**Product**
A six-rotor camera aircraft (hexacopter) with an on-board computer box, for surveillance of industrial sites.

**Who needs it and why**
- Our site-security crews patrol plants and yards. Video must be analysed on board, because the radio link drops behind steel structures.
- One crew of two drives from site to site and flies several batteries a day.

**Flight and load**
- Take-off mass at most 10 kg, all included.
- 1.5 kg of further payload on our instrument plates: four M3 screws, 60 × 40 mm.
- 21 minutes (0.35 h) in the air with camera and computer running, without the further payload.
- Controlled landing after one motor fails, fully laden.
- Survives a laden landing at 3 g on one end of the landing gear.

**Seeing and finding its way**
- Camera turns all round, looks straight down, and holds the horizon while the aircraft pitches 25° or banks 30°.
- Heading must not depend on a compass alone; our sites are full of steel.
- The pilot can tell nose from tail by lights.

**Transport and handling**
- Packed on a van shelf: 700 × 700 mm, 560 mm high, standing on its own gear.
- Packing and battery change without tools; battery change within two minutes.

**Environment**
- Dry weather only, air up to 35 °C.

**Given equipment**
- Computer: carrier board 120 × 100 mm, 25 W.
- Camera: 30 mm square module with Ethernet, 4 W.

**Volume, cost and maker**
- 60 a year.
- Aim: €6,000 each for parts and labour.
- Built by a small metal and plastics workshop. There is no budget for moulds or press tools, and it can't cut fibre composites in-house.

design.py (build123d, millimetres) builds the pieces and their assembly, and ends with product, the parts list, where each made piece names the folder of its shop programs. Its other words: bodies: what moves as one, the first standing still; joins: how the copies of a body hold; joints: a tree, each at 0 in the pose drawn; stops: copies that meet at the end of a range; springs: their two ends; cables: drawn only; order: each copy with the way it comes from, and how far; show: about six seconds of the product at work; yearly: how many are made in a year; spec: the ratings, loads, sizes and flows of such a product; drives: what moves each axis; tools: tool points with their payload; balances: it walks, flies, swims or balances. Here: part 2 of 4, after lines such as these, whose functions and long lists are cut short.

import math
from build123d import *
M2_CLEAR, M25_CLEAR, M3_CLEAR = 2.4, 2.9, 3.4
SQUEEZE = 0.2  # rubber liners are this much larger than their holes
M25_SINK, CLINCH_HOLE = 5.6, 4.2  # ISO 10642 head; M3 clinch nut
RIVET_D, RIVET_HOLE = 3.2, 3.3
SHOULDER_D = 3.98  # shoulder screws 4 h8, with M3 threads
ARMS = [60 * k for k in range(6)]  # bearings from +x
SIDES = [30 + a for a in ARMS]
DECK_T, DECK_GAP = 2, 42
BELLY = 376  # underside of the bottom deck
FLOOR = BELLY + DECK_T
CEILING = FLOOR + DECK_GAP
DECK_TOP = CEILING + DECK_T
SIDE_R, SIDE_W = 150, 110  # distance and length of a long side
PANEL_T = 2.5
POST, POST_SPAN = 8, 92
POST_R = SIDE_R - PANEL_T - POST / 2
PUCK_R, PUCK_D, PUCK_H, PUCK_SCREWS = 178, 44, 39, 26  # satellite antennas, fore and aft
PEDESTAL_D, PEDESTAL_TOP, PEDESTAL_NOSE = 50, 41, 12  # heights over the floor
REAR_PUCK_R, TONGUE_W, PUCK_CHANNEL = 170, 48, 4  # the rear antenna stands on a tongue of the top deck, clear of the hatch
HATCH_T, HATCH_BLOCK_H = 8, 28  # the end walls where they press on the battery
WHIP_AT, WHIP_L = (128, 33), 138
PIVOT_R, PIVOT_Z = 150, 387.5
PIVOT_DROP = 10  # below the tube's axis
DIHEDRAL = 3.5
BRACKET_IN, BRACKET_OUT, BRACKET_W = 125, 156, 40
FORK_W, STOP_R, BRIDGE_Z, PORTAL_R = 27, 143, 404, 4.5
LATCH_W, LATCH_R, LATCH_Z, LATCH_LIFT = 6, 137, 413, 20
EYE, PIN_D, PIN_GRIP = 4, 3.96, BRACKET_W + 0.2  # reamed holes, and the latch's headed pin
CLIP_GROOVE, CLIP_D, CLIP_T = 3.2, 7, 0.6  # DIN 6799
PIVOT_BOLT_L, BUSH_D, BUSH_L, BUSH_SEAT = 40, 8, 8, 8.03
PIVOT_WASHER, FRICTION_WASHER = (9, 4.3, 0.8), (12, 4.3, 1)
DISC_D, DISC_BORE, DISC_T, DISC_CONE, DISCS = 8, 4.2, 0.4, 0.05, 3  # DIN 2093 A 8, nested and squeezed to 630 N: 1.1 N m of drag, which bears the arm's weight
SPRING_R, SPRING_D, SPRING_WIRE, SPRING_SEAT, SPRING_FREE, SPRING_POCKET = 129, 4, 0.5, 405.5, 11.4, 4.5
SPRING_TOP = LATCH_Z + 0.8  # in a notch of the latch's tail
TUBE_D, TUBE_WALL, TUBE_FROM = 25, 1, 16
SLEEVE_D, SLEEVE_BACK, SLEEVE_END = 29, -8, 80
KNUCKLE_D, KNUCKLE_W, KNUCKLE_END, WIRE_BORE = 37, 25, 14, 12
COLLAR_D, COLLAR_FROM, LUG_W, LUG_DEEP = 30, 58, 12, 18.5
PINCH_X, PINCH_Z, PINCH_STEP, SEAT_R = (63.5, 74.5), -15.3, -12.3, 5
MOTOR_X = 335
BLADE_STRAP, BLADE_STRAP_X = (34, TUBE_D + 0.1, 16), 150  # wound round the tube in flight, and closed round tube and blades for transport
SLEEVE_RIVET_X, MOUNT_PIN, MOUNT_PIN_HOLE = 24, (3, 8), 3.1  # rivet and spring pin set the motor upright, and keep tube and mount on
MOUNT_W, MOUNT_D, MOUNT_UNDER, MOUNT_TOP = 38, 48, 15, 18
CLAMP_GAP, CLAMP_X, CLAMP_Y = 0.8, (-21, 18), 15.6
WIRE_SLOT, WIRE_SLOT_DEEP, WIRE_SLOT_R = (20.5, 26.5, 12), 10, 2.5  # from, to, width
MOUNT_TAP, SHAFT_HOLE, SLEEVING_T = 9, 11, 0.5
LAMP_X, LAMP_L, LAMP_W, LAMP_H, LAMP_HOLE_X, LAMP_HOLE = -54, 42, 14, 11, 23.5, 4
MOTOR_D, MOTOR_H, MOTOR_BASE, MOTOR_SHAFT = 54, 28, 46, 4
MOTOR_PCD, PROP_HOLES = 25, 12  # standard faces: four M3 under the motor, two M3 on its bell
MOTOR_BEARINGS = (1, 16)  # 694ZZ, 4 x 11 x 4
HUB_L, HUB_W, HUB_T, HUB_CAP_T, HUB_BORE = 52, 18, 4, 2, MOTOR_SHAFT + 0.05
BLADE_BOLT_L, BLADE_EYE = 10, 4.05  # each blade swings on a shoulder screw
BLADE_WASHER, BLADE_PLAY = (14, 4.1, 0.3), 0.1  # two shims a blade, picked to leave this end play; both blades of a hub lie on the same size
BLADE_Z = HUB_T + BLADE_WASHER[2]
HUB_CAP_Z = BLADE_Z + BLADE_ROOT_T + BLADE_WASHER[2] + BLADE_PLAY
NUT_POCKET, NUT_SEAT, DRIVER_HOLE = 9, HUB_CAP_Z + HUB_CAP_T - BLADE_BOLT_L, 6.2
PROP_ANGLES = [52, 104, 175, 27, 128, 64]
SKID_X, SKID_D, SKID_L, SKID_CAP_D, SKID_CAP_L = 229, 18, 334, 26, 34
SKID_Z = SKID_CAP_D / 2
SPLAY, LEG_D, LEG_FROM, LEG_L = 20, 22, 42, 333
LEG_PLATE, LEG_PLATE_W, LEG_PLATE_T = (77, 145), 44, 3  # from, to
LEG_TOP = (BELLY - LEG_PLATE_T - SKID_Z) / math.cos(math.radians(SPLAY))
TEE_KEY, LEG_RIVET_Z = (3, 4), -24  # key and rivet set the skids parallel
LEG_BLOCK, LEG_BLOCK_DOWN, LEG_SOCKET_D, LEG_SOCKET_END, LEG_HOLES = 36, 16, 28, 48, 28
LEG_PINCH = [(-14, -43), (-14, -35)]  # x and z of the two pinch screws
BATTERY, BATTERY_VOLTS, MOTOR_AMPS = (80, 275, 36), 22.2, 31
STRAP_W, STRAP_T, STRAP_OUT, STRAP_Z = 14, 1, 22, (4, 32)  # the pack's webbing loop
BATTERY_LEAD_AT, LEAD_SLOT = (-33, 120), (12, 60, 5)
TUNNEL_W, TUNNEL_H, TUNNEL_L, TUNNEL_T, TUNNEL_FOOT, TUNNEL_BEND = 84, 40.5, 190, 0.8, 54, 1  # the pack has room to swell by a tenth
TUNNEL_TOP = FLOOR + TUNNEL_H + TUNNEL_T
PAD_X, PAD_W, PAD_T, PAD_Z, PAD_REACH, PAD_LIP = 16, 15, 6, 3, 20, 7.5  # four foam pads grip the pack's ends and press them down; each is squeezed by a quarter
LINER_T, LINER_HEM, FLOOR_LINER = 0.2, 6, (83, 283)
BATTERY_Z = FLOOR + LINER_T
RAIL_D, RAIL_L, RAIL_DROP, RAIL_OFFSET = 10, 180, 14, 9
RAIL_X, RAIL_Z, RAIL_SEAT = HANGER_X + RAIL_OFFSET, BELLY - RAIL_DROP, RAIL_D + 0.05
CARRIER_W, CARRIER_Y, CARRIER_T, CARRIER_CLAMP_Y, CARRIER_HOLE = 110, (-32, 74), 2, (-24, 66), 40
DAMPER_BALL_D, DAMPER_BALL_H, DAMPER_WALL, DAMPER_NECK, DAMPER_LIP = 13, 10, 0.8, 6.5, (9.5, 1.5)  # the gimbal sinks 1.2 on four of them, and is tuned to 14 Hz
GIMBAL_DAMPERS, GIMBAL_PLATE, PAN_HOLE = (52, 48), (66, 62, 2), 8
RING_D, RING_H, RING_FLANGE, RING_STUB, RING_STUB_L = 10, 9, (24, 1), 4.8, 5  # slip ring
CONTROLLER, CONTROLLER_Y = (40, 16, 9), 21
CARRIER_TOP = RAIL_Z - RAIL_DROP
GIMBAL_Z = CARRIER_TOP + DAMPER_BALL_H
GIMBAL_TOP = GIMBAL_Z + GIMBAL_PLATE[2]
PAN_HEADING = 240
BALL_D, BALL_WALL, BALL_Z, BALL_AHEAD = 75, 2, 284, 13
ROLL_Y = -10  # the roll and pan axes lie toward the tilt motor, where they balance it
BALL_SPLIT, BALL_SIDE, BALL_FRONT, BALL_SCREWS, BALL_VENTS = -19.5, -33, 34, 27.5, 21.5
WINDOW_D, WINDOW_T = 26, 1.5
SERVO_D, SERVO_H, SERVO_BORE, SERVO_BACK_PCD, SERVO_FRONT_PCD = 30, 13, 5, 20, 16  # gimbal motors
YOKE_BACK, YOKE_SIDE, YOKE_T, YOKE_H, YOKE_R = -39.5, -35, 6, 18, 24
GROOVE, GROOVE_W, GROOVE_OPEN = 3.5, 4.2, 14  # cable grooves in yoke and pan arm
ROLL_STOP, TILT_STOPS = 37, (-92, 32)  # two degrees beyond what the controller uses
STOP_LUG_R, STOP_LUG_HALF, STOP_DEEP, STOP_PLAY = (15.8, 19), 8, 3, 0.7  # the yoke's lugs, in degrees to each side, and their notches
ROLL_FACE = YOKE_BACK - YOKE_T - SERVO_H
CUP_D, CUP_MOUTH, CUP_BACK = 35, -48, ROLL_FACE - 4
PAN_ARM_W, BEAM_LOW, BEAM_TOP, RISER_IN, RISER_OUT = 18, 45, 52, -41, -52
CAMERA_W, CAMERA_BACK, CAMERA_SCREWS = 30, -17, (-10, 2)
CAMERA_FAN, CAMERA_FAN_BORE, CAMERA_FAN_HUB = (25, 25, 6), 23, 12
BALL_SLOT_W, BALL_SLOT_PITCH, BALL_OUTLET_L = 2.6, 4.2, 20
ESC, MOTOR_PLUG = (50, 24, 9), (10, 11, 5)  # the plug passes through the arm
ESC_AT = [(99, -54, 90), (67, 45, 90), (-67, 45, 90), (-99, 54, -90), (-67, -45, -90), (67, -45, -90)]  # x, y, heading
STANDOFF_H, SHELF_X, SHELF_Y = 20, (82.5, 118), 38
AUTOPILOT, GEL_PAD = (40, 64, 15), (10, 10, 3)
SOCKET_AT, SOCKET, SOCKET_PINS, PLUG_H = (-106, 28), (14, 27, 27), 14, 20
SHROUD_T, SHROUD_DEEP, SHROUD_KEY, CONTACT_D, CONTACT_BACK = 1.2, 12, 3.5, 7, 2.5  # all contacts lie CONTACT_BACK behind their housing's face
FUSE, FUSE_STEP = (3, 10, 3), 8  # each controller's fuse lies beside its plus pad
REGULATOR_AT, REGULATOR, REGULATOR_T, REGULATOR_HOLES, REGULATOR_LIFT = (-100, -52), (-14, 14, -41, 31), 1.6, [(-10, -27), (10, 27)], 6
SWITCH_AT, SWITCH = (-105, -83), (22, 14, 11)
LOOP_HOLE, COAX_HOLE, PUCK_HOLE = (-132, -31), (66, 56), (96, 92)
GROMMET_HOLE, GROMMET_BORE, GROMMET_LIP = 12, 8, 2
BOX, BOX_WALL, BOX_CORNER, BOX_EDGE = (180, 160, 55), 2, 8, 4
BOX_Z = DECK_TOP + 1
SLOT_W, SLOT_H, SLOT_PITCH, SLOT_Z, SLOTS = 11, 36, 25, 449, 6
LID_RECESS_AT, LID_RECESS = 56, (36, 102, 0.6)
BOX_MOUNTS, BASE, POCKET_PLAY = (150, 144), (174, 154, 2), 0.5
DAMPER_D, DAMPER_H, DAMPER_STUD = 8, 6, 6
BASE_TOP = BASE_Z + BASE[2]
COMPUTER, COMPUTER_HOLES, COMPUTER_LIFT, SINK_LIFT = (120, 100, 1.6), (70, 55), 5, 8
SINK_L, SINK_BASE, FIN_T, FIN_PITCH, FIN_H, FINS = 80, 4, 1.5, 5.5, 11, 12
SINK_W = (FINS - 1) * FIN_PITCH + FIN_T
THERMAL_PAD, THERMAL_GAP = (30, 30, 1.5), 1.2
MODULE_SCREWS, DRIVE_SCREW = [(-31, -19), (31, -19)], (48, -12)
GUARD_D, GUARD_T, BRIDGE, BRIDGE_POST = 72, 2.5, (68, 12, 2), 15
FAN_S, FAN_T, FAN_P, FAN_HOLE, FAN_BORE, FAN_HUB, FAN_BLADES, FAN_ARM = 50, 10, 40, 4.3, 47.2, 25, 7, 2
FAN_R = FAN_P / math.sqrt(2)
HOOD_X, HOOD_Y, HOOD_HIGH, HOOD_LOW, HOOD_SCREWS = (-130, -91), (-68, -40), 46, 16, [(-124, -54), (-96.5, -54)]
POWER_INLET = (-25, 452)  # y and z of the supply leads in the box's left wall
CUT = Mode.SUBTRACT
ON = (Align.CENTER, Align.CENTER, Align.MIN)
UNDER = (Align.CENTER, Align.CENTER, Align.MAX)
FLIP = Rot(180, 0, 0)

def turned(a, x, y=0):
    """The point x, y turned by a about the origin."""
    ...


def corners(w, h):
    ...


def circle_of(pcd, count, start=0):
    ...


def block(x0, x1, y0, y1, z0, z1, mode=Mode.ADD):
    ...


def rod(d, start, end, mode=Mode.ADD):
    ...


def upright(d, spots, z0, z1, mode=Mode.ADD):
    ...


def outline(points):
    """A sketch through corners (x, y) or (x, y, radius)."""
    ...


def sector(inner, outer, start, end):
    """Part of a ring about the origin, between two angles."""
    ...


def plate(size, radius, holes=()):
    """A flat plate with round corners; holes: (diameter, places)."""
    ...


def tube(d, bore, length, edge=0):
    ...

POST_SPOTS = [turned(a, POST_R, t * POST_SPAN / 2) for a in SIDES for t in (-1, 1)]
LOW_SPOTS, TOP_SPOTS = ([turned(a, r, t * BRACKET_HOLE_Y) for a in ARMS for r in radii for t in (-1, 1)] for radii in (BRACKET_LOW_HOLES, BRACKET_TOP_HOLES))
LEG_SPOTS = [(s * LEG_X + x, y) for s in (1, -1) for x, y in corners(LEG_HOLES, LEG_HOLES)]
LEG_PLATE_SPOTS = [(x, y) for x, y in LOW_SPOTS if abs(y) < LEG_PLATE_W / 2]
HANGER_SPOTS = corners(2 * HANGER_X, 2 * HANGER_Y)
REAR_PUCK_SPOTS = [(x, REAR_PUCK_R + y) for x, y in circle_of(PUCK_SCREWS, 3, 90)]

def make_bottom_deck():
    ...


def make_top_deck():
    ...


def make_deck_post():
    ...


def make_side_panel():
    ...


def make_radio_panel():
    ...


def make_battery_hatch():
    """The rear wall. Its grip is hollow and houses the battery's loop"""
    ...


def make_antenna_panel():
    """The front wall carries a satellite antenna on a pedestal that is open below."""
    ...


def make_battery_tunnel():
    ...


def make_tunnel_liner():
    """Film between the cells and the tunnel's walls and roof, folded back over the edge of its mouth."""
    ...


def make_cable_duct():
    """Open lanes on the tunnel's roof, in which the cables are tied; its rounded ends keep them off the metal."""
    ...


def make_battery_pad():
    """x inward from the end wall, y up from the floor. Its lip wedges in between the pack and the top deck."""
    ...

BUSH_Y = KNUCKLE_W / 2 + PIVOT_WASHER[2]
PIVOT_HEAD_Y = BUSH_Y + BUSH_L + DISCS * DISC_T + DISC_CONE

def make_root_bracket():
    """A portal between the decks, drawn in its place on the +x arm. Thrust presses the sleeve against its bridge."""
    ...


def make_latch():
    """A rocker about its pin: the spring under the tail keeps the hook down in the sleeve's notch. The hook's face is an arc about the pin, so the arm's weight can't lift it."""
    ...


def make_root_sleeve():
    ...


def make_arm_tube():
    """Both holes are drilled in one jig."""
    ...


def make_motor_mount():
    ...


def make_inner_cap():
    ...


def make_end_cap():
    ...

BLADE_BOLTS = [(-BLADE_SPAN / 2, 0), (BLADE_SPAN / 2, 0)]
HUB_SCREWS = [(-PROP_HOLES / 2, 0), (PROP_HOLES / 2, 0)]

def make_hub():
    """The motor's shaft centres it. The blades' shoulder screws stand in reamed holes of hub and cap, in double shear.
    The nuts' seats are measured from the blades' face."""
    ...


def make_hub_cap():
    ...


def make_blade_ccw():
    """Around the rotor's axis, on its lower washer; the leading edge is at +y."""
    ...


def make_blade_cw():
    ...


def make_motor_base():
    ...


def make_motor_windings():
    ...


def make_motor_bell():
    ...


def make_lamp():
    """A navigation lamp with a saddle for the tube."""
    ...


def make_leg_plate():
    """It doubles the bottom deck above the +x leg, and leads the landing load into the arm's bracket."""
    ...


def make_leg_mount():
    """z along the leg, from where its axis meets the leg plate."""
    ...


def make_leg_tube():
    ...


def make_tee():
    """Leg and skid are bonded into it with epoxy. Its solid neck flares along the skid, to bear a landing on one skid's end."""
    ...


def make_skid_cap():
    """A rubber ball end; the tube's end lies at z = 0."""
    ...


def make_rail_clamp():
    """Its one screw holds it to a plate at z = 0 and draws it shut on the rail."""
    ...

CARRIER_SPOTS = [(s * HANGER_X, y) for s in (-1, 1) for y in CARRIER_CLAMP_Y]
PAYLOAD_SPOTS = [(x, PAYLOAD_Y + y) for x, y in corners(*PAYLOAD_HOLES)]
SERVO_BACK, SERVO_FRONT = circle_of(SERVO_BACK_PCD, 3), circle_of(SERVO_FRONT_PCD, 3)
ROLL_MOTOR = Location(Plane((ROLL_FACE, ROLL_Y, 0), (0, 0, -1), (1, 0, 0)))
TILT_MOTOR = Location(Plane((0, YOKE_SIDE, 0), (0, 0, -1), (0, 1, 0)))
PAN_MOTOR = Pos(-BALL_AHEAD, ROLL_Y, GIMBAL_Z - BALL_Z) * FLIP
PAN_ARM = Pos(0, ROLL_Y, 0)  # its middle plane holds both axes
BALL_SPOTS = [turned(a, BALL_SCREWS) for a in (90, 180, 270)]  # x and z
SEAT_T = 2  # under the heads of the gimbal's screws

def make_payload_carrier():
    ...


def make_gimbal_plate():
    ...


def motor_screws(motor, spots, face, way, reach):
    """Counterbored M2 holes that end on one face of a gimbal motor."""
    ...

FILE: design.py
def make_pan_arm():
    neck_top, floor, wall = GIMBAL_Z - SERVO_H - BALL_Z, BEAM_TOP - GROOVE, RISER_OUT + GROOVE
    with BuildPart() as p:
        with BuildSketch(Plane.XZ):
            add(outline([(-BALL_AHEAD, BEAM_TOP), (RISER_OUT, BEAM_TOP, 8), (RISER_OUT, 30, 14), (CUP_BACK + 1, 13), (CUP_BACK + 1, 8), (CUP_MOUTH - 0.5, 8), (CUP_MOUTH - 0.5, 17),
                         (RISER_IN, 29, 10), (RISER_IN, BEAM_LOW, 4), (-BALL_AHEAD, BEAM_LOW)]))
        extrude(amount=PAN_ARM_W / 2, both=True)
        upright(24, [(-BALL_AHEAD, 0)], BEAM_LOW, neck_top)
        with BuildSketch(Plane.XY):
            add(outline([(CUP_MOUTH, 0), (CUP_MOUTH, CUP_D / 2), (CUP_BACK, CUP_D / 2, 5), (CUP_BACK, 0)]))
        revolve(axis=Axis.X)
        rod(SERVO_D + 1, (ROLL_FACE, 0, 0), (CUP_MOUTH, 0, 0), CUT)
        with BuildSketch(Plane.XZ):  # cable groove
            Polygon((-BALL_AHEAD, floor + 7), (-BALL_AHEAD, floor), (wall + 3, floor), (wall, floor - 3), (wall, 29), (ROLL_FACE, 13), (ROLL_FACE + 1, 13), (ROLL_FACE + 1, -2),
                    (CUP_BACK - 1, -2), (CUP_BACK - 1, floor + 7), align=None)
        extrude(amount=GROOVE_W / 2, both=True, mode=CUT)
        with BuildSketch(Plane.YZ.offset(CUP_MOUTH)):  # the ends of this notch stop the roll
            add(sector(SERVO_D / 2, CUP_D, 270 - ROLL_STOP - STOP_LUG_HALF, 270 + ROLL_STOP + STOP_LUG_HALF))
        extrude(amount=-STOP_DEEP, mode=CUT)
        upright(8, [(-BALL_AHEAD, 0)], floor, neck_top, CUT)
        motor_screws(PAN_ARM.inverse() * PAN_MOTOR, SERVO_FRONT, SERVO_H, 1, 21)
        motor_screws(PAN_ARM.inverse() * ROLL_MOTOR, SERVO_BACK, 0, -1, 6)
    return p.part


def make_roll_yoke():
    back, side = YOKE_BACK - YOKE_T, YOKE_SIDE - YOKE_T
    with BuildPart() as p:
        with BuildSketch():
            add(outline([(YOKE_BACK, ROLL_Y), (back, ROLL_Y), (back, side, YOKE_R + YOKE_T), (0, side), (0, YOKE_SIDE), (YOKE_BACK, YOKE_SIDE, YOKE_R)]))
        extrude(amount=YOKE_H / 2, both=True)
        rod(24, (back, ROLL_Y, 0), (YOKE_BACK, ROLL_Y, 0))
        rod(27, (0, side, 0), (0, YOKE_SIDE, 0))
        for inner, x0, x1 in ((10, YOKE_BACK, back), (STOP_LUG_R[0], back, CUP_MOUTH - STOP_DEEP + STOP_PLAY)):  # roll lug
            with BuildSketch(Plane.YZ.offset(x0)):
                with Locations((ROLL_Y, 0)):
                    add(sector(inner, STOP_LUG_R[1], 270 - STOP_LUG_HALF, 270 + STOP_LUG_HALF))
            extrude(amount=x1 - x0)
        with BuildSketch(Plane.XZ.offset(1 - YOKE_SIDE)):  # tilt lug
            add(sector(*STOP_LUG_R, 180 - STOP_LUG_HALF, 180 + STOP_LUG_HALF))
        extrude(amount=YOKE_SIDE - 1 - BALL_SIDE - STOP_DEEP + STOP_PLAY)
        with BuildSketch():  # cable groove from one hollow shaft to the other
            add(outline([(back + GROOVE, ROLL_Y + SERVO_BORE / 2), (back - 1, ROLL_Y + SERVO_BORE / 2), (back - 1, side - 1), (SERVO_BORE / 2, side - 1), (SERVO_BORE / 2, YOKE_SIDE), (-GROOVE_OPEN, YOKE_SIDE),
                         (-GROOVE_OPEN, side + GROOVE), (back + GROOVE, side + GROOVE, YOKE_R + YOKE_T - GROOVE)]))
        extrude(amount=GROOVE_W / 2, both=True, mode=CUT)
        motor_screws(ROLL_MOTOR, SERVO_FRONT, SERVO_H, 1, YOKE_T + 3)
        motor_screws(TILT_MOTOR, SERVO_BACK, 0, -1, YOKE_T + 1)
    return p.part


def make_ball_side():
    """The side of the ball that the tilt motor turns; its shelf carries the camera."""
    r, well = BALL_D / 2, YOKE_SIDE + SERVO_H
    lip = math.sqrt((r - BALL_WALL) ** 2 - BALL_SPLIT ** 2) - 0.3
    with BuildPart() as p:
        with BuildSketch():
            with BuildLine():
                rim, flat = ((math.sqrt(r * r - y * y), y) for y in (BALL_SPLIT, BALL_SIDE))
                RadiusArc(rim, flat, r)
                Polyline(flat, (SERVO_D / 2 + 0.7, BALL_SIDE), (SERVO_D / 2 + 0.7, well), (3, well), (3, BALL_SPLIT), (lip - 1.4, BALL_SPLIT), (lip - 1.4, BALL_SPLIT + 1.5), (lip, BALL_SPLIT + 1.5), (lip, BALL_SPLIT), rim)
            make_face()
        revolve(axis=Axis.Y)
        for x, z in BALL_SPOTS:
            rod(8, (x, BALL_SPLIT, z), (x, BALL_SPLIT + 2, z), CUT)
            rod(M2_CLEAR, (x, BALL_SPLIT, z), (x, BALL_SPLIT - SEAT_T, z), CUT)
            rod(4.4, (x, BALL_SPLIT - SEAT_T, z), (x, -r, z), CUT)
        for x, z in [turned(a, BALL_VENTS) for a in (0, 30, 60, 150, 210, 300, 330)]:
            rod(5, (x, BALL_SPLIT, z), (x, -r, z), CUT)  # the camera's cooling air
        with BuildSketch(Plane.XZ.offset(-BALL_SIDE)):  # the ends of this notch stop the tilt
            add(sector(SERVO_D / 2, r, 180 - TILT_STOPS[1] - STOP_LUG_HALF, 180 - TILT_STOPS[0] + STOP_LUG_HALF))
        extrude(amount=-STOP_DEEP, mode=CUT)
        block(CAMERA_SCREWS[0] - 5, CAMERA_SCREWS[1] + 5, BALL_SPLIT, 5, -CAMERA_W / 2 - 3, -CAMERA_W / 2)
        upright(M2_CLEAR, [(x, 0) for x in CAMERA_SCREWS], -CAMERA_W / 2 - 3, -CAMERA_W / 2, CUT)
        motor_screws(TILT_MOTOR, SERVO_FRONT, SERVO_H, 1, 3)
    return p.part


def make_ball_shell():
    r, inner, rim = BALL_D / 2, BALL_D / 2 - BALL_WALL, WINDOW_D / 2
    with BuildPart() as p:
        with BuildSketch():
            Circle(r)
            with BuildSketch(mode=CUT):
                Circle(inner)
                with Locations((BALL_FRONT - 3.5, 0)):
                    Rectangle(r, 2 * r, align=(Align.MIN, Align.CENTER), mode=CUT)
            with Locations((BALL_FRONT, 0)):
                Rectangle(r, 2 * r, align=(Align.MIN, Align.CENTER), mode=CUT)
                Rectangle(2 * WINDOW_T, 2 * rim + 0.4, mode=CUT)  # the window's seat
                Rectangle(10, 2 * rim - 4, mode=CUT)
            split(bisect_by=Plane.XZ, keep=Keep.TOP)
        revolve(axis=Axis.X)
        block(-r - 1, r, -r - 1, BALL_SPLIT, -r - 1, r + 1, CUT)
        collar = CAMERA_BACK - CAMERA_FAN[2] - 1
        with BuildSketch(Plane.YZ.offset(collar)):  # leads the air from the inlet to the camera's fan
            Circle(CAMERA_FAN_BORE / 2 + 1.5)
            Circle(CAMERA_FAN_BORE / 2, mode=CUT)
        extrude(amount=-inner + 1 - collar)
        with BuildSketch(Plane.YZ.offset(collar)):  # inlet behind
            with GridLocations(0, BALL_SLOT_PITCH, 1, 5):
                Rectangle(CAMERA_FAN_BORE, BALL_SLOT_W)
            Circle(CAMERA_FAN_BORE / 2 - 0.3, mode=Mode.INTERSECT)
        extrude(amount=-r, mode=CUT)
        with BuildSketch(Plane.XY.offset(-CAMERA_W)):  # outlet below
            with GridLocations(BALL_SLOT_PITCH, 0, 4, 1):
                SlotOverall(BALL_OUTLET_L, BALL_SLOT_W, rotation=90)
        extrude(amount=-r, mode=CUT)
        for x, z in BALL_SPOTS:
            rod(7, (x, BALL_SPLIT, z), (x, BALL_SPLIT + 6, z))
            rod(3, (x, BALL_SPLIT, z), (x, BALL_SPLIT + 5, z), CUT)
    return p.part


def make_gimbal_stator():
    with BuildPart() as p:
        Cylinder(SERVO_D / 2, 4, align=ON)  # base with encoder and driver
        upright(24, [(0, 0)], 4, 8.5)
        upright(8.1, [(0, 0)], 0, SERVO_H, CUT)
        upright(2, SERVO_BACK, 0, 3.6, CUT)
    return p.part


def make_gimbal_rotor():
    with BuildPart() as p:
        upright(SERVO_D, [(0, 0)], 4.4, SERVO_H)
        chamfer(p.edges().group_by(Axis.Z)[-1], 0.6)
        upright(24.6, [(0, 0)], 4.4, 8.9, CUT)
        upright(8, [(0, 0)], 0.5, SERVO_H)  # hollow shaft, in two miniature bearings
        upright(SERVO_BORE, [(0, 0)], 0, SERVO_H, CUT)
        upright(2, SERVO_FRONT, SERVO_H - 3.6, SERVO_H, CUT)
    return p.part


def make_camera():
    w, fan = CAMERA_W / 2, CAMERA_BACK - CAMERA_FAN[2]
    with BuildPart() as p:
        block(CAMERA_BACK, 9, -w, w, -w, w)
        fillet(p.edges().filter_by(Axis.X), 2)
        with Locations((CAMERA_BACK, 0, 0)), Locations(*[(0, 0, z) for z in range(-9, 10, 3)]):
            Box(8, CAMERA_W, 2, mode=CUT)  # cooling fins
        with BuildSketch(Plane.YZ.offset(fan)):  # the fan's frame
            RectangleRounded(*CAMERA_FAN[:2], 2)
            Circle(CAMERA_FAN_BORE / 2, mode=CUT)
        extrude(amount=CAMERA_FAN[2])
        rod(CAMERA_FAN_HUB, (CAMERA_BACK - 1, 0, 0), (CAMERA_BACK, 0, 0))
        rod(22, (9, 0, 0), (26, 0, 0))
        rod(17, (25, 0, 0), (26, 0, 0), CUT)
        upright(2, [(x, 0) for x in CAMERA_SCREWS], -w, -w + 4, CUT)
    return p.part


def make_camera_fan():
    """z backward from the camera's fins."""
    low, high = 1.3, CAMERA_FAN[2] - 0.3
    with BuildPart() as p:
        upright(CAMERA_FAN_HUB, [(0, 0)], low, high)
        with Locations((0, 0, (low + high) / 2)), PolarLocations((CAMERA_FAN_HUB + CAMERA_FAN_BORE) / 4 - 1, FAN_BLADES):
            Box((CAMERA_FAN_BORE - CAMERA_FAN_HUB) / 2, 5, 0.6, rotation=(36, 0, 0))
    return p.part


def make_slip_ring():
    """Its flange lies on z = 0, under the pan motor's screws."""
    with BuildPart() as p:
        upright(RING_FLANGE[0], [(0, 0)], 0, RING_FLANGE[1])
        upright(RING_D, [(0, 0)], 0, RING_H)
        upright(PAN_HOLE - 0.3, [(0, 0)], 0.2 - GIMBAL_PLATE[2], 0)
        upright(RING_STUB + 0.1, [(0, 0)], -GIMBAL_PLATE[2], RING_H - 1, CUT)
        upright(M2_CLEAR, SERVO_BACK, 0, RING_FLANGE[1], CUT)
    return p.part


def make_slip_ring_rotor():
    """Its stub is bonded in the pan motor's hollow shaft."""
    with BuildPart() as p:
        upright(RING_STUB, [(0, 0)], -GIMBAL_PLATE[2] - RING_STUB_L, RING_H - 1.1)
    return p.part


def make_damper_ball():
    """A hollow silicone ball, as it stands under load, with a neck that is buttoned into each plate."""
    h, t, neck, (lip, lip_t) = DAMPER_BALL_H, GIMBAL_PLATE[2], DAMPER_NECK / 2, DAMPER_LIP
    bore, waist = neck - 1.2, DAMPER_BALL_D / 2
    with BuildPart() as p:
        with BuildSketch(Plane.XZ):
            with BuildLine():
                for z, out in ((0, -1), (h, 1)):
                    Polyline((lip / 2, z), (neck, z), (neck, z + out * t), (lip / 2, z + out * t), (lip / 2 - 0.8, z + out * (t + lip_t)), (bore, z + out * (t + lip_t)),
                             (bore, z - out * DAMPER_WALL), (lip / 2 - DAMPER_WALL / 2, z - out * DAMPER_WALL))
                ThreePointArc((lip / 2, 0), (waist, h / 2), (lip / 2, h))
                ThreePointArc((lip / 2 - DAMPER_WALL / 2, DAMPER_WALL), (waist - DAMPER_WALL, h / 2), (lip / 2 - DAMPER_WALL / 2, h - DAMPER_WALL))
            make_face()
        revolve(axis=Axis.Z)
    return p.part


# ---------------------------------------------------------------- computer box
FAN_SPOTS = circle_of(2 * FAN_R, 4)
COVER_SCREWS, COVER_SCREW_Z = (-BOX_MOUNTS[0] / 2, BOX_MOUNTS[0] / 2), BASE_TOP + DECK_GAP / 2


def make_box_cover():
    """It slips over four posts on the base and is held by two screws from behind; its cable openings run out below, so that it lifts off."""
    (w, d, h), t = BOX, BOX_WALL
    low, pocket = BASE_TOP - BOX_Z, POST + 2 * POCKET_PLAY
    with BuildPart() as p:
        with BuildSketch():
            RectangleRounded(w, d, BOX_CORNER)
        extrude(amount=h)
        fillet(p.edges().group_by(Axis.Z)[-1], BOX_EDGE)
        with BuildPart(mode=CUT) as room:
            with BuildSketch():
                RectangleRounded(w - 2 * t, d - 2 * t, BOX_CORNER - t)
            extrude(amount=h - t)
            fillet(room.edges().group_by(Axis.Z)[-1], BOX_EDGE - t)
        for x, y in corners(*BOX_MOUNTS):  # pockets for the posts
            middle = y - POCKET_PLAY if y > 0 else y  # the rear wall bears on its posts
            block(x - pocket / 2 - t, x + pocket / 2 + t, middle - math.copysign(pocket / 2 + t, y), math.copysign(d / 2 - t + 0.5, y), low + 1, h - t + 0.5)
            block(x - pocket / 2, x + pocket / 2, middle - pocket / 2, middle + pocket / 2, low, low + DECK_GAP, CUT)
        for x in COVER_SCREWS:
            rod(M3_CLEAR, (x, BOX_MOUNTS[1] / 2, COVER_SCREW_Z - BOX_Z), (x, d / 2, COVER_SCREW_Z - BOX_Z), CUT)
        with BuildSketch(Plane.YZ.offset(w / 2)):
            with Locations((0, SLOT_Z - BOX_Z)), GridLocations(SLOT_PITCH, 0, SLOTS, 1):
                RectangleRounded(SLOT_W, SLOT_H, 1)
        extrude(amount=-t, mode=CUT)
        with BuildSketch(Plane.XY.offset(h)):
            with Locations((LID_RECESS_AT, 0)):
                RectangleRounded(*LID_RECESS[:2], 4)
        extrude(amount=-LID_RECESS[2], mode=CUT)
        upright(FAN_BORE, [(0, 0)], h - t, h, CUT)
        upright(M3_CLEAR, FAN_SPOTS, h - t, h, CUT)
        block(-w / 2, -w / 2 + t, HOOD_Y[0] + 5, HOOD_Y[1] - 5, 0, 27, CUT)  # data cables, into the hood
        with BuildSketch(Plane.YZ.offset(-w / 2)):
            SlotCenterPoint((POWER_INLET[0], 0), (POWER_INLET[0], POWER_INLET[1] - BOX_Z), 10)
        extrude(amount=t, mode=CUT)
    return p.part


def make_box_base():
    return plate(BASE, BOX_CORNER - 3, [(M3_CLEAR, corners(*BOX_MOUNTS) + corners(*COMPUTER_HOLES)), (GROMMET_HOLE, [COAX_HOLE])])


def make_heat_sink():
    with BuildPart() as p:
        Box(SINK_L, SINK_W, SINK_BASE, align=ON)
        with Locations((0, 0, SINK_BASE)), GridLocations(0, FIN_PITCH, 1, FINS):
            Box(SINK_L, FIN_T, FIN_H, align=ON)
        upright(3, corners(*COMPUTER_HOLES), 0, SINK_BASE, CUT)
    return p.part


def make_fan_guard():
    with BuildPart() as p:
        Cylinder(GUARD_D / 2, GUARD_T, align=ON)
        chamfer(p.edges().group_by(Axis.Z)[-1], 1.5)
        with BuildSketch():
            Circle(FAN_BORE / 2)  # three rings of slots between four spokes
            for outer, inner in ((19, 17.7), (13.5, 12.2), (8, 0)):
                Circle(outer, mode=CUT)
                if inner:
                    Circle(inner)
            with PolarLocations(0, 2, 45, 180):
                Rectangle(FAN_BORE + 2, 2, mode=CUT)
        extrude(amount=GUARD_T, mode=CUT)
        upright(M3_CLEAR, FAN_SPOTS, 0, GUARD_T, CUT)
    return p.part


def make_lid_bridge():
    return plate(BRIDGE, 3, [(M3_CLEAR, FAN_SPOTS[::2])])


def make_cable_hood():
    (x0, x1), (y0, y1), t = HOOD_X, HOOD_Y, BOX_WALL
    with BuildPart() as p:
        with BuildSketch(Plane.XZ.offset(-y0)):
            add(outline([(x0, 0), (x1, 0), (x1, HOOD_HIGH), (x0, HOOD_LOW, 4)]))
        extrude(amount=y0 - y1)
        with BuildSketch(Plane.XZ.offset(-y0 - t)):
            Polygon((x0 + t, 0), (x1, 0), (x1, HOOD_HIGH - 2.5), (x0 + t, HOOD_LOW - 1), align=None)
        extrude(amount=y0 - y1 + 2 * t, mode=CUT)
        for x, y in HOOD_SCREWS:  # screw bars
            block(x - 4.5, x + 4.5, y0 + 1, y1 - 1, 0, 9)
        upright(2.3, HOOD_SCREWS, 0, 9, CUT)
    return p.part


def make_fan_frame():
    with BuildPart() as p:
        add(plate((FAN_S, FAN_S, FAN_T), 4.2, [(FAN_BORE, [(0, 0)]), (FAN_HOLE, corners(FAN_P, FAN_P))]))
        Cylinder(FAN_HUB / 2, FAN_ARM, align=ON)
        with PolarLocations((FAN_HUB + FAN_BORE) / 4, 3, -90):
            Box((FAN_BORE - FAN_HUB) / 2 + 2, 3.8, FAN_ARM, align=ON)
    return p.part


def make_fan_rotor():
    low, high = FAN_ARM + 0.4, FAN_T - 0.5
    with BuildPart() as p:
        upright(FAN_HUB, [(0, 0)], low, high)
        with Locations((0, 0, (low + high) / 2)), PolarLocations((FAN_HUB + FAN_BORE) / 4 - 1.5, FAN_BLADES):
            Box((FAN_BORE - FAN_HUB) / 2 + 0.5, 9.5, 0.9, rotation=(36, 0, 0))
    return p.part


def make_computer_carrier():
    w, d, t = COMPUTER
    with BuildPart() as p:
        add(plate(COMPUTER, 3, [(3.2, corners(*COMPUTER_HOLES))]))
        for y in (-38, 8):
            block(-w / 2, -w / 2 + 18, y - 8, y + 8, t, t + 13)  # two Ethernet sockets
        block(-w / 2, -w / 2 + 12, -24, -12, t, t + 9)  # power socket
        block(-w / 2, -w / 2 + 15, 24, 38, t, t + 7)  # USB
        block(-30, 30, 22.5, 27, t, t + 6)  # the module's socket
        block(-30, -14, -49, -44, t, t + 5)  # serial and CAN
        for x in (0, 24):
            block(x - 4, x + 4, 43, 48, t, t + 5)  # 12 V outlets
        block(39, 59, 15, 19, t, t + 4)  # M.2 socket
        upright(4.5, MODULE_SCREWS + [DRIVE_SCREW], t, t + 3)  # soldered nuts
        upright(2, MODULE_SCREWS + [DRIVE_SCREW], 0, t + 3, CUT)
    return p.part


def make_gpu_module():
    top = SINK_LIFT - THERMAL_GAP
    with BuildPart() as p:
        block(-34.8, 34.8, -22.5, 22.5, 3, 4.2)
        block(-14, 14, -14, 14, 4.2, top)  # processor
        for x in (-24, 24):
            block(x - 6, x + 6, -8, 8, 4.2, 5.2)  # memory
        upright(M2_CLEAR, MODULE_SCREWS, 0, SINK_LIFT, CUT)
    return p.part


def make_drive():
    """An M.2 2230 card."""
    x, y = DRIVE_SCREW
    with BuildPart() as p:
        block(x - 11, x + 11, y - 3, y + 27, 3, 4.2)
        block(x - 8, x + 8, y + 5, y + 23, 4.2, 5.2)
        upright(M2_CLEAR, [DRIVE_SCREW], 0, SINK_LIFT, CUT)
    return p.part


# ---------------------------------------------------------------- other bought units
def cased(size, radius=2, sockets=()):
    """A boxed unit that stands on z = 0; sockets: blocks that are sunk into it."""
    with BuildPart() as p:
        Box(*size, align=ON)
        fillet(p.edges().filter_by(Axis.Z), radius)
        chamfer(p.edges().group_by(Axis.Z)[-1], min(0.8, radius / 2))
        for s in sockets:
            block(*s, CUT)
    return p.part


def make_speed_controller():
    with BuildPart() as p:
        add(cased(ESC))
        with GridLocations(0, 3.5, 1, 6), Locations((4, 0, ESC[2])):
            Box(30, 1.8, 3, mode=CUT)  # cooling fins
        with Locations((ESC[0] / 2, 0, ESC[2] / 2)):
            add(make_motor_plug(0.1), mode=CUT)
    return p.part


def make_motor_plug(play=0):
    """Three poles; two cut corners key it. Half of it lies in the speed controller."""
    w, h = (MOTOR_PLUG[1] + play) / 2, (MOTOR_PLUG[2] + play) / 2
    with BuildPart() as p:
        with BuildSketch(Plane.YZ):
            add(outline([(-w, -h, 1), (w, -h, 1), (w, h - 1.5), (w - 1.5, h), (1.5 - w, h), (-w, h - 1.5)]))
        extrude(amount=MOTOR_PLUG[0] / 2, both=True)
    return p.part


def make_autopilot():
    w = AUTOPILOT[0] / 2
    return cased(AUTOPILOT, 4, [(-w, -w + 1.5, y - 4, y + 4, 4, 11) for y in range(-20, 21, 10)])


def make_battery():
    """It is drawn out by a webbing loop, which runs round the cells under their wrap."""
    low, high = STRAP_Z
    with BuildPart() as p:
        Box(*BATTERY, align=ON)
        fillet(p.edges(), 3)
        with BuildSketch(Plane.YZ):
            with Locations((BATTERY[1] / 2, (low + high) / 2)):
                RectangleRounded(2 * STRAP_OUT, high - low, 10)
                RectangleRounded(2 * (STRAP_OUT - STRAP_T), high - low - 2 * STRAP_T, 10 - STRAP_T, mode=CUT)
        extrude(amount=STRAP_W / 2, both=True)
    return p.part


CONTACTS = [(0, -SOCKET_PINS / 2), (0, SOCKET_PINS / 2)]


def keyed_nose(play):
    """The connector's mating outline. Two cut corners at the minus end let it go in one way only."""
    w, l = ((size - play) / 2 - SHROUD_T for size in SOCKET[:2])
    return outline([(-w, -l, 0.8), (w, -l, 0.8), (w, l - SHROUD_KEY), (w - SHROUD_KEY, l), (SHROUD_KEY - w, l), (-w, l - SHROUD_KEY)])


def make_battery_plug():
    """The live half, on the battery's leads: two female contacts, sunk in an insulating nose. It is gripped by its ribbed ends, which stand free of the box."""
    with BuildPart() as p:
        add(cased((SOCKET[0] + 1, SOCKET[1] + 3, PLUG_H), 1.5))
        with Locations(*[(0, 0, z) for z in (3, 7, 11, 15)]), GridLocations(0, SOCKET[1] + 3, 1, 2):
            Box(SOCKET[0] + 1, 2.4, 2.4, mode=CUT)
        with BuildSketch():
            add(keyed_nose(0.2))
        extrude(amount=0.2 - SHROUD_DEEP)
        upright(CONTACT_D, CONTACTS, -SHROUD_DEEP, 0, CUT)
        upright(CONTACT_D + 0.6, CONTACTS, -SHROUD_DEEP, CONTACT_BACK - SHROUD_DEEP, CUT)
    return p.part


def make_battery_socket():
    """The aircraft's half: two pins inside a shroud."""
    with BuildPart() as p:
        add(plate(SOCKET, 1.5))
        with BuildSketch(Plane.XY.offset(SOCKET[2])):
            add(keyed_nose(0))
        extrude(amount=-SHROUD_DEEP, mode=CUT)
        upright(CONTACT_D, CONTACTS, SOCKET[2] - SHROUD_DEEP, SOCKET[2] - CONTACT_BACK)
    return p.part


def make_satellite_antenna():
    with BuildPart() as p:
        Cone(PUCK_D / 2, PUCK_D / 2 - 0.5, PUCK_H, align=ON)
        fillet(p.edges().group_by(Axis.Z)[-1], 4)
        upright(2.5, circle_of(PUCK_SCREWS, 3), 0, 5, CUT)
        block(-PUCK_D, PUCK_CHANNEL / 2, -PUCK_CHANNEL / 2, PUCK_CHANNEL / 2, 0, PUCK_CHANNEL, CUT)  # its lead leaves downward or sideways
    return p.part


def make_whip_antenna():
    """Hangs from z = 0; its SMA bulkhead points up."""
    with BuildPart() as p:
        upright(7, [(0, 0)], -WHIP_L, 0)
        fillet(p.edges().group_by(Axis.Z)[0], 2.5)
        upright(9, [(0, 0)], -14, 0)
        upright(6.35, [(0, 0)], 0, 8)
    return p.part


def make_paddle_antenna():
    """Its SMA bulkhead points to -x from x = 0; a knuckle turns the blade down."""
    with BuildPart() as p:
        for z, shift, a, b in ((-40, 0, 3, 3.2), (-56, 1.5, 5, 7), (-72, 3.5, 5, 9), (-90, 6, 4.5, 10)):
            with BuildSketch(Plane.XY.offset(z)):
                with Locations((7 + shift, 0)):
                    Ellipse(b, a)
        loft()
        upright(5, [(7, 0)], -41, 0)
        upright(9, [(7, 0)], -34, 4)
        rod(8.5, (0, 0, 0), (7, 0, 0))
        rod(6.35, (-8, 0, 0), (0, 0, 0))
    return p.part


def make_safety_switch():
    with BuildPart() as p:
        add(cased((*SWITCH[:2], SWITCH[2] - 2), 3))
        upright(8, [(-4, 0)], 0, SWITCH[2])  # lit button
        upright(2, [(6, 0)], SWITCH[2] - 4, SWITCH[2], CUT)  # buzzer
    return p.part


def make_damper():
    """A rubber bobbin: tapped M3 below, an M3 stud above."""
    with BuildPart() as p:
        Cylinder(DAMPER_D / 2, DAMPER_H, align=ON)
        upright(3, [(0, 0)], DAMPER_H, DAMPER_H + DAMPER_STUD)
        upright(3, [(0, 0)], 0, 3.6, CUT)
    return p.part


def make_grommet():
    """Its groove lies on a sheet from z = 0 down."""
    with BuildPart() as p:
        for z in (0, -DECK_T - GROMMET_LIP):
            upright(GROMMET_HOLE + 2 * GROMMET_LIP, [(0, 0)], z, z + GROMMET_LIP)
        fillet(p.edges().filter_by(GeomType.CIRCLE), 0.4 * GROMMET_LIP)
        upright(GROMMET_HOLE, [(0, 0)], -DECK_T, 0)
        upright(GROMMET_BORE, [(0, 0)], -DECK_T - GROMMET_LIP, GROMMET_LIP, CUT)
        fillet(p.edges().filter_by(GeomType.CIRCLE).filter_by(lambda e: e.radius < GROMMET_BORE / 2 + 0.1), 0.2 * GROMMET_LIP)
    return p.part


def make_edge_trim():
    """Rubber channel round the slot of the battery's leads; the deck's underside lies at z = 0."""
    with BuildPart() as p:
        for grow, z0, z1, mode in ((3, -1, DECK_T + 1, Mode.ADD), (3, 0, DECK_T, CUT), (0, 0, DECK_T, Mode.ADD), (-1, -1, DECK_T + 1, CUT)):
            with BuildSketch(Plane.XY.offset(z0)):
                RectangleRounded(LEAD_SLOT[0] + 2 * grow, LEAD_SLOT[1] + 2 * grow, LEAD_SLOT[2] + grow)
            extrude(amount=z1 - z0, mode=mode)
        split(bisect_by=Plane.XZ, keep=Keep.TOP)
    return p.part


def make_wire_sleeve():
    """Silicone sleeving, squeezed into the motor mount's slot round the phase wires."""
    with BuildPart() as p:
        with BuildSketch():
            for wall, mode in ((-SQUEEZE / 2, Mode.ADD), (SLEEVING_T - SQUEEZE / 2, CUT)):
                RectangleRounded(WIRE_SLOT[1] - WIRE_SLOT[0] - 2 * wall, WIRE_SLOT[2] - 2 * wall, WIRE_SLOT_R - wall, mode=mode)
        extrude(amount=TUBE_D / 2 + 0.2 - MOUNT_TOP)
    return p.part


def make_clinch_nut():
    with BuildPart() as p:
        upright(6.3, [(0, 0)], 0, 1.5)
        upright(CLINCH_HOLE, [(0, 0)], -0.9, 0)
        upright(3, [(0, 0)], -0.9, 1.5, CUT)
    return p.part


def hexagon(flats, height, bore):
    with BuildPart() as p:
        with BuildSketch():
            RegularPolygon(flats / 2, 6, major_radius=False)
            Circle(bore / 2, mode=CUT)
        extrude(amount=height)
    return p.part


def make_lock_nut():
    with BuildPart() as p:
        add(hexagon(5.5, 2.4, 3))
        with Locations((0, 0, 2.4)):
            Cone(2.6, 2.2, 1.6, align=ON)
        upright(3, [(0, 0)], 0, 4, CUT)
    return p.part


def screw(d, length, button=True):
    """ISO 7380 button head, or ISO 4762 cap screw."""
    across, high, key = ({3: (5.7, 1.65, 2), 2.5: (4.7, 1.4, 1.5)} if button else {3: (5.5, 3, 2.5), 2: (3.8, 2, 1.5)})[d]
    with BuildPart() as p:
        with BuildSketch(Plane.XZ):
            with BuildLine():
                Polyline((across / 4.4 if button else across / 2 - 0.2, high), (0, high), (0, -length), (d * 0.4, -length), (d / 2, d * 0.1 - length), (d / 2, 0), (across / 2, 0), (across / 2, 0.25 if button else high - 0.2))
                if button:
                    RadiusArc((across / 4.4, high), (across / 2, 0.25), across * 0.55)
                else:
                    Line((across / 2 - 0.2, high), (across / 2, high - 0.2))
            make_face()
        revolve(axis=Axis.Z)
        with BuildSketch(Plane.XY.offset(high)):
            RegularPolygon(key / 2, 6, major_radius=False)
        extrude(amount=-high * 0.6, mode=CUT)
    return p.part


def make_sunk_screw():
    """ISO 10642 M2.5 x 6."""
    with BuildPart() as p:
        with BuildSketch(Plane.XZ):
            Polygon((0, 0), (0, -6), (1, -6), (1.25, -5.75), (1.25, 1.25 - M25_SINK / 2), (M25_SINK / 2, 0), align=None)
        revolve(axis=Axis.Z)
        with BuildSketch():
            RegularPolygon(0.75, 6, major_radius=False)
        extrude(amount=-1, mode=CUT)
    return p.part


def shoulder_screw(shoulder, thread, head):
    """Its head bears on z = 0."""
    with BuildPart() as p:
        upright(7, [(0, 0)], 0, head)
        upright(3, [(0, 0)], -shoulder - thread, 0)
        chamfer(p.edges().group_by(Axis.Z)[-1] + p.edges().group_by(Axis.Z)[0], 0.3)
        upright(SHOULDER_D, [(0, 0)], -shoulder, 0)
        with BuildSketch(Plane.XY.offset(head)):
            RegularPolygon(1, 6, major_radius=False)
        extrude(amount=-1.5, mode=CUT)
    return p.part


def make_disc_springs():
    with BuildPart() as p:
        with BuildSketch(Plane.XZ):
            Polygon((DISC_BORE / 2, DISC_CONE), (DISC_D / 2, 0), (DISC_D / 2, DISCS * DISC_T), (DISC_BORE / 2, DISCS * DISC_T + DISC_CONE), align=None)
        revolve(axis=Axis.Z)
    return p.part

def blind_rivet(grip):
    """As set; its head lies on z = 0."""
    r, bulb = RIVET_D / 2, 2.3
    with BuildPart() as p:
        with BuildSketch(Plane.XZ):
            Polygon((0, 0.3), (0, -grip - 3.5), (r, -grip - 3.5), (bulb, -grip - 1.5), (bulb, -grip - 0.3), (r, -grip - 0.15), (r, 0), (3.3, 0), (3.3, 0.4), (2, 1.1), (1, 1.2), (1, 0.3), align=None)
        revolve(axis=Axis.Z)
    return p.part


def make_mount_pin():
    """A slotted spring pin, as it sits in its hole."""
    d, length = MOUNT_PIN
    with BuildPart() as p:
        add(tube(d, d - 1.2, length, 0.3))
        block(0, d, -0.15, 0.15, 0, length, CUT)
    return p.part


def make_tapping_screw():
    with BuildPart() as p:
        with BuildSketch(Plane.XZ):
            Polygon((0, -9.5), (0.3, -9.5), (1.45, -7.2), (1.45, 0), (2.75, 0), (2.75, 1.3), (1.8, 2.4), (0, 2.4), align=None)
        revolve(axis=Axis.Z)
    return p.part


def make_thumb_screw():
    with BuildPart() as p:
        upright(12, [(0, 0)], 5, 7.5)
        with PolarLocations(6, 24):
            Box(0.6, 0.6, 16, rotation=(0, 0, 45), mode=CUT)  # knurl
        upright(6, [(0, 0)], 0, 5)
        upright(3, [(0, 0)], -8, 0)
    return p.part


def make_insert(d, length):
    with BuildPart() as p:
        Cylinder(d / 2 + 0.5, length, align=UNDER)
        Cylinder(d / 2, length, align=UNDER, mode=CUT)
    return p.part


def make_latch_pin():
    """Its head bears on z = 0."""
    with BuildPart() as p:
        upright(PIN_D, [(0, 0)], 0, PIN_GRIP + 2.6)
        chamfer(p.edges().group_by(Axis.Z)[-1], 0.4)
        upright(6.5, [(0, 0)], -1.5, 0)
        upright(CLIP_D, [(0, 0)], PIN_GRIP, PIN_GRIP + CLIP_T + 0.05, CUT)
        upright(CLIP_GROOVE, [(0, 0)], PIN_GRIP, PIN_GRIP + CLIP_T + 0.05)
    return p.part


def make_pin_clip():
    """It opens toward -y."""
    with BuildPart() as p:
        with BuildSketch():
            Circle(CLIP_D / 2)
            Circle(CLIP_GROOVE / 2, mode=CUT)
            Rectangle(CLIP_GROOVE - 0.5, CLIP_D, align=(Align.CENTER, Align.MAX), mode=CUT)
        extrude(amount=CLIP_T)
    return p.part


def make_latch_spring():
    return tube(SPRING_D, SPRING_D - 2 * SPRING_WIRE, SPRING_TOP - SPRING_SEAT)


# ---------------------------------------------------------------- places
ARM_AT = [Rot(0, 0, a) for a in ARMS]
TUBE_AT = [at * Pos(PIVOT_R, 0, PIVOT_Z) * Rot(0, -DIHEDRAL, 0) * Pos(0, 0, PIVOT_DROP) for at in ARM_AT]
POD_AT = [at * Pos(MOTOR_X, 0, 0) for at in TUBE_AT]
MOTOR_AT = [at * Pos(0, 0, MOUNT_TOP) for at in POD_AT]
ROTOR_AT = [at * Rot(0, 0, angle - a) for at, angle, a in zip(MOTOR_AT, PROP_ANGLES, ARMS)]
HUB_AT = [at * Pos(0, 0, MOTOR_H) for at in ROTOR_AT]
FRONT_ARMS, REAR_ARMS = (4, 5), (1, 2)  # red lamps, green lamps
LAMP_ARMS = FRONT_ARMS + REAR_ARMS
LEG_AT = [Rot(0, 0, a) * Pos(SKID_X, 0, SKID_Z) * Rot(0, -SPLAY, 0) for a in (0, 180)]
SIDE_AT = {a: Rot(0, 0, a) * Pos(SIDE_R, 0, FLOOR) for a in SIDES}
PUCK_AT = [Rot(0, 0, 270) * Pos(PUCK_R, 0, FLOOR + PEDESTAL_TOP), Rot(0, 0, 90) * Pos(REAR_PUCK_R, 0, DECK_TOP)]
BALL_AT = Rot(0, 0, PAN_HEADING) * Pos(BALL_AHEAD, -ROLL_Y, BALL_Z)
PAN_STATOR_AT = Pos(0, 0, GIMBAL_Z) * FLIP
ESC_PLACES = [Pos(x, y, FLOOR) * Rot(0, 0, a) for x, y, a in ESC_AT]
ALONG_X, ALONG_Y, AGAINST_Y = Rot(0, 90, 0), Rot(-90, 0, 0), Rot(90, 0, 0)  # turn z into +x, +y, -y


def at_height(z, spots, turn=Location()):
    return [Pos(x, y, z) * turn for x, y in spots]


def on_pivot(arm, y):
    return arm * Pos(PIVOT_R, y, PIVOT_Z) * ALONG_Y


if __name__ == "__main__":
    m3 = {length: screw(3, length) for length in (5, 6, 8, 10, 12, 14, 16, 20, 22, 25)}
    m2, m2_long, m25, lock_nut, damper = screw(2, 5, False), screw(2, 6, False), screw(2.5, 6), make_lock_nut(), make_damper()
    spacer = {length: tube(6, 3.2, length, 0.2) for length in (COMPUTER_LIFT, REGULATOR_LIFT, SINK_LIFT)}
    post, side_panel, pad, puck, sunk_screw = make_deck_post(), make_side_panel(), make_battery_pad(), make_satellite_antenna(), make_sunk_screw()
    bracket, latch, spring, sleeve, arm_tube = make_root_bracket(), make_latch(), make_latch_spring(), make_root_sleeve(), make_arm_tube()
    pin, clip, bridge_post = make_latch_pin(), make_pin_clip(), tube(6, 3, BRIDGE_POST, 0.2)
    pivot_bolt, discs, bush = shoulder_screw(PIVOT_BOLT_L, 7, 3), make_disc_springs(), tube(BUSH_D, EYE + 0.02, BUSH_L, 0.2)
    pivot_washer, friction_washer, blade_washer, blade_bolt = tube(*PIVOT_WASHER), tube(*FRICTION_WASHER), tube(*BLADE_WASHER), shoulder_screw(BLADE_BOLT_L, 4.5, 1.5)
    sleeve_rivet, leg_rivet, mount_pin = blind_rivet((SLEEVE_D - TUBE_D) / 2 + TUBE_WALL), blind_rivet((LEG_SOCKET_D - LEG_D) / 2 + TUBE_WALL), make_mount_pin()
    damper_ball, clinch_nut, motor_plug = make_damper_ball(), make_clinch_nut(), make_motor_plug()
    mount, inner_cap, end_cap, lamp = make_motor_mount(), make_inner_cap(), make_end_cap(), make_lamp()
    motor_base, windings, bell, bearing = make_motor_base(), make_motor_windings(), make_motor_bell(), tube(11, MOTOR_SHAFT + 0.04, 4, 0.15)
    hub, hub_cap, blade_ccw, blade_cw = make_hub(), make_hub_cap(), make_blade_ccw(), make_blade_cw()
    leg_plate, leg_mount, leg_tube, tee, skid, skid_cap = make_leg_plate(), make_leg_mount(), make_leg_tube(), make_tee(), tube(SKID_D, SKID_D - 2, SKID_L), make_skid_cap()
    rail, clamp, stator, rotor = tube(RAIL_D, RAIL_D - 2, RAIL_L), make_rail_clamp(), make_gimbal_stator(), make_gimbal_rotor()
    esc, standoff, gel_pad, sma_nut = make_speed_controller(), hexagon(5.5, STANDOFF_H, 3), plate(GEL_PAD, 1), hexagon(8, 2, 6.35)
    m2_insert, thumb_screw, tapping_screw = make_insert(2, 4), make_thumb_screw(), make_tapping_screw()
    fuse, blade_strap = plate(FUSE, 0.3), tube(*BLADE_STRAP)
    grommet, wire_sleeve, lamp_sleeve = make_grommet(), make_wire_sleeve(), tube(LAMP_HOLE + SQUEEZE, LAMP_HOLE + SQUEEZE - 2 * SLEEVING_T, 5)
    facing = lambda x: Rot(0, 0, 0 if x > 0 else 180)
    assembly = Compound(children=[
        Pos(0, 0, BELLY) * make_bottom_deck(),  # Bottom deck-1
        Pos(0, 0, CEILING) * make_top_deck(),  # Top deck-1
        *[at * post for at in [Rot(0, 0, a) * Pos(POST_R, t * POST_SPAN / 2, FLOOR) for a in SIDES for t in (-1, 1)] + at_height(BASE_TOP, corners(*BOX_MOUNTS), Rot(0, 0, 90))],  # Deck post
        *[at * m3[8] for at in at_height(BELLY, [spot for spot in LOW_SPOTS if spot not in LEG_PLATE_SPOTS] + POST_SPOTS, FLIP) + at_height(DECK_TOP, TOP_SPOTS + POST_SPOTS)],  # Deck screw
        *[SIDE_AT[a] * side_panel for a in (150, 210, 330)],  # Side panel
        SIDE_AT[30] * make_radio_panel(),  # Radio panel-1
        SIDE_AT[270] * make_antenna_panel(),  # Antenna panel-1
        SIDE_AT[90] * make_battery_hatch(),  # Battery hatch-1
        *[SIDE_AT[a] * Pos(0, t * POST_SPAN / 2, DECK_GAP / 2) * ALONG_X * m3[8] for a in (30, 150, 210, 270, 330) for t in (-1, 1)],  # Panel screw
        *[SIDE_AT[90] * Pos(0, t * POST_SPAN / 2, DECK_GAP / 2) * ALONG_X * thumb_screw for t in (-1, 1)],  # Hatch screw
        *[at * puck for at in PUCK_AT],  # Satellite antenna
        *[PUCK_AT[0] * Pos(x, y, -PANEL_T) * FLIP * m25 for x, y in circle_of(PUCK_SCREWS, 3)],  # Antenna screw
        *[at * sunk_screw for at in at_height(CEILING, REAR_PUCK_SPOTS, FLIP)],  # Rear antenna screw
        Pos(0, 0, FLOOR) * make_battery_tunnel(),  # Battery tunnel-1
        Pos(0, 0, FLOOR) * make_tunnel_liner(),  # Tunnel liner-1
        Pos(0, 0, FLOOR) * plate((*FLOOR_LINER, LINER_T), 3),  # Floor liner-1
        Pos(0, 0, TUNNEL_TOP) * make_cable_duct(),  # Cable duct-1
        Pos(0, 0, BATTERY_Z) * make_battery(),  # Battery-1
        *[SIDE_AT[a] * Pos(-HATCH_T, y - PAD_W / 2, 0) * Rot(0, 0, 180) * AGAINST_Y * pad for a in (270, 90) for y in (-PAD_X, PAD_X)],  # Battery pad
        *[at * bracket for at in ARM_AT],  # Root bracket
        *[at * Pos(LATCH_R, 0, LATCH_Z) * latch for at in ARM_AT],  # Latch
        *[at * Pos(SPRING_R, 0, SPRING_SEAT) * spring for at in ARM_AT],  # Latch spring
        *[at * Pos(LATCH_R, BRACKET_W / 2, LATCH_Z) * AGAINST_Y * pin for at in ARM_AT],  # Latch pin
        *[at * Pos(LATCH_R, BRACKET_W / 2 - PIN_GRIP, LATCH_Z) * AGAINST_Y * clip for at in ARM_AT],  # Pin clip
        *[on_pivot(at, PIVOT_HEAD_Y) * pivot_bolt for at in ARM_AT],  # Pivot bolt
        *[on_pivot(at, BUSH_Y + BUSH_L) * discs for at in ARM_AT],  # Disc springs
        *[on_pivot(at, BUSH_Y) * bush for at in ARM_AT],  # Pivot bush
        *[on_pivot(at, KNUCKLE_W / 2) * pivot_washer for at in ARM_AT],  # Pivot washer
        *[on_pivot(at, -FORK_W / 2) * friction_washer for at in ARM_AT],  # Friction washer
        *[on_pivot(at, -BRACKET_W / 2) * FLIP * lock_nut for at in ARM_AT],  # Pivot nut
        *[at * sleeve for at in TUBE_AT],  # Root sleeve
        *[at * Pos(x, LUG_W / 2, PINCH_Z) * ALONG_Y * m3[14] for at in TUBE_AT for x in PINCH_X],  # Sleeve screw
        *[at * arm_tube for at in TUBE_AT],  # Arm tube
        *[at * Pos(BLADE_STRAP_X, 0, 0) * ALONG_X * blade_strap for at in TUBE_AT],  # Blade strap
        *[at * Pos(SLEEVE_RIVET_X, SLEEVE_D / 2, 0) * ALONG_Y * sleeve_rivet for at in TUBE_AT],  # Sleeve rivet
        *[at * Pos(CLAMP_X[0], 0, MOUNT_TOP - MOUNT_PIN[1]) * mount_pin for at in POD_AT],  # Mount pin
        *[at * mount for at in POD_AT],  # Motor mount
        *[at * inner_cap for at in POD_AT],  # Inner cap
        *[at * end_cap for at in POD_AT],  # End cap
        *[at * Pos(x, y, -MOUNT_UNDER) * FLIP * m3[22] for at in POD_AT for x in CLAMP_X for y in (-CLAMP_Y, CLAMP_Y)],  # Cap screw
        *[POD_AT[k] * Pos(LAMP_X, 0, 0) * lamp for k in FRONT_ARMS],  # Navigation lamp
        *[POD_AT[k] * Pos(LAMP_X, 0, 0) * lamp for k in REAR_ARMS],  # Tail lamp
        *[POD_AT[k] * Pos(LAMP_HOLE_X, 0, -MOUNT_UNDER) * lamp_sleeve for k in LAMP_ARMS],  # Lamp sleeve
        *[at * Pos(sum(WIRE_SLOT[:2]) / 2, 0, 0) * wire_sleeve for at in MOTOR_AT],  # Wire sleeve
        *[at * motor_base for at in MOTOR_AT],  # Motor base
        *[at * windings for at in MOTOR_AT],  # Motor windings
        *[at * Pos(0, 0, z) * bearing for at in MOTOR_AT for z in MOTOR_BEARINGS],  # Motor bearing
        *[at * bell for at in ROTOR_AT],  # Motor bell
        *[at * Pos(x, y, MOUNT_UNDER) * FLIP * m3[6] for at in POD_AT for x, y in circle_of(MOTOR_PCD, 4, 45)],  # Motor screw
        *[at * hub for at in HUB_AT],  # Hub
        *[at * Pos(x, y, HUB_T) * m3[8] for at in HUB_AT for x, y in HUB_SCREWS],  # Hub screw
        *[at * Pos(0, 0, BLADE_Z) * Rot(0, 0, a) * blade_ccw for at in HUB_AT[::2] for a in (0, 180)],  # Blade CCW
        *[at * Pos(0, 0, BLADE_Z) * Rot(0, 0, a) * blade_cw for at in HUB_AT[1::2] for a in (0, 180)],  # Blade CW
        *[at * Pos(x, y, z) * blade_washer for at in HUB_AT for z in (HUB_T, HUB_CAP_Z - BLADE_WASHER[2]) for x, y in BLADE_BOLTS],  # Blade washer
        *[at * Pos(0, 0, HUB_CAP_Z) * hub_cap for at in HUB_AT],  # Hub cap
        *[at * Pos(x, y, HUB_CAP_Z + HUB_CAP_T) * blade_bolt for at in HUB_AT for x, y in BLADE_BOLTS],  # Blade bolt
        *[at * Pos(x, y, NUT_SEAT) * FLIP * lock_nut for at in HUB_AT for x, y in BLADE_BOLTS],  # Blade nut
        *[Rot(0, 0, a) * Pos(0, 0, BELLY - LEG_PLATE_T) * leg_plate for a in (0, 180)],  # Leg plate
        *[at * m3[12] for at in at_height(BELLY - LEG_PLATE_T, LEG_PLATE_SPOTS, FLIP)],  # Leg plate screw
        *[at * Pos(0, 0, LEG_TOP) * leg_mount for at in LEG_AT],  # Leg mount
        *[at * m3[10] for at in at_height(FLOOR, LEG_SPOTS)],  # Leg screw
        *[at * Pos(x, LUG_W / 2, LEG_TOP + z) * ALONG_Y * m3[14] for at in LEG_AT for x, z in LEG_PINCH],  # Leg pinch screw
        *[at * leg_tube for at in LEG_AT],  # Leg tube
        *[at * Pos(0, LEG_SOCKET_D / 2, LEG_TOP + LEG_RIVET_Z) * ALONG_Y * leg_rivet for at in LEG_AT],  # Leg rivet
        *[at * tee for at in LEG_AT],  # Tee
        *[at * Pos(0, SKID_L / 2, 0) * AGAINST_Y * skid for at in LEG_AT],  # Skid
        *[at * turn * Pos(0, 0, SKID_L / 2) * skid_cap for at in LEG_AT for turn in (ALONG_Y, AGAINST_Y)],  # Skid cap
        *[Pos(s * RAIL_X, RAIL_L / 2, RAIL_Z) * AGAINST_Y * rail for s in (-1, 1)],  # Rail
        *[Pos(x, y, z) * facing(x) * turn * clamp for spots, z, turn in ((HANGER_SPOTS, BELLY, FLIP), (CARRIER_SPOTS, CARRIER_TOP, Location())) for x, y in spots],  # Rail clamp
        *[at * m3[25] for at in at_height(FLOOR + TUNNEL_T, HANGER_SPOTS) + at_height(CARRIER_TOP - CARRIER_T, CARRIER_SPOTS, FLIP)],  # Rail screw
        Pos(0, 0, CARRIER_TOP - CARRIER_T) * make_payload_carrier(),  # Payload carrier-1
        *[at * clinch_nut for at in at_height(CARRIER_TOP, PAYLOAD_SPOTS)],  # Payload nut
        *[at * damper_ball for at in at_height(CARRIER_TOP, corners(*GIMBAL_DAMPERS))],  # Damper ball
        *[at * damper for at in at_height(DECK_TOP, corners(*BOX_MOUNTS))],  # Damper
        *[at * m3[5] for at in at_height(CEILING, corners(*BOX_MOUNTS), FLIP)],  # Damper screw
        Pos(0, 0, GIMBAL_Z) * make_gimbal_plate(),  # Gimbal plate-1
        Pos(0, 0, GIMBAL_TOP) * make_slip_ring(),  # Slip ring-1
        Pos(0, 0, GIMBAL_TOP) * make_slip_ring_rotor(),  # Slip ring rotor-1
        *[at * m2_long for at in at_height(GIMBAL_TOP + RING_FLANGE[1], SERVO_BACK)],  # Ring screw
        Pos(0, CONTROLLER_Y, GIMBAL_TOP) * cased(CONTROLLER),  # Gimbal controller-1
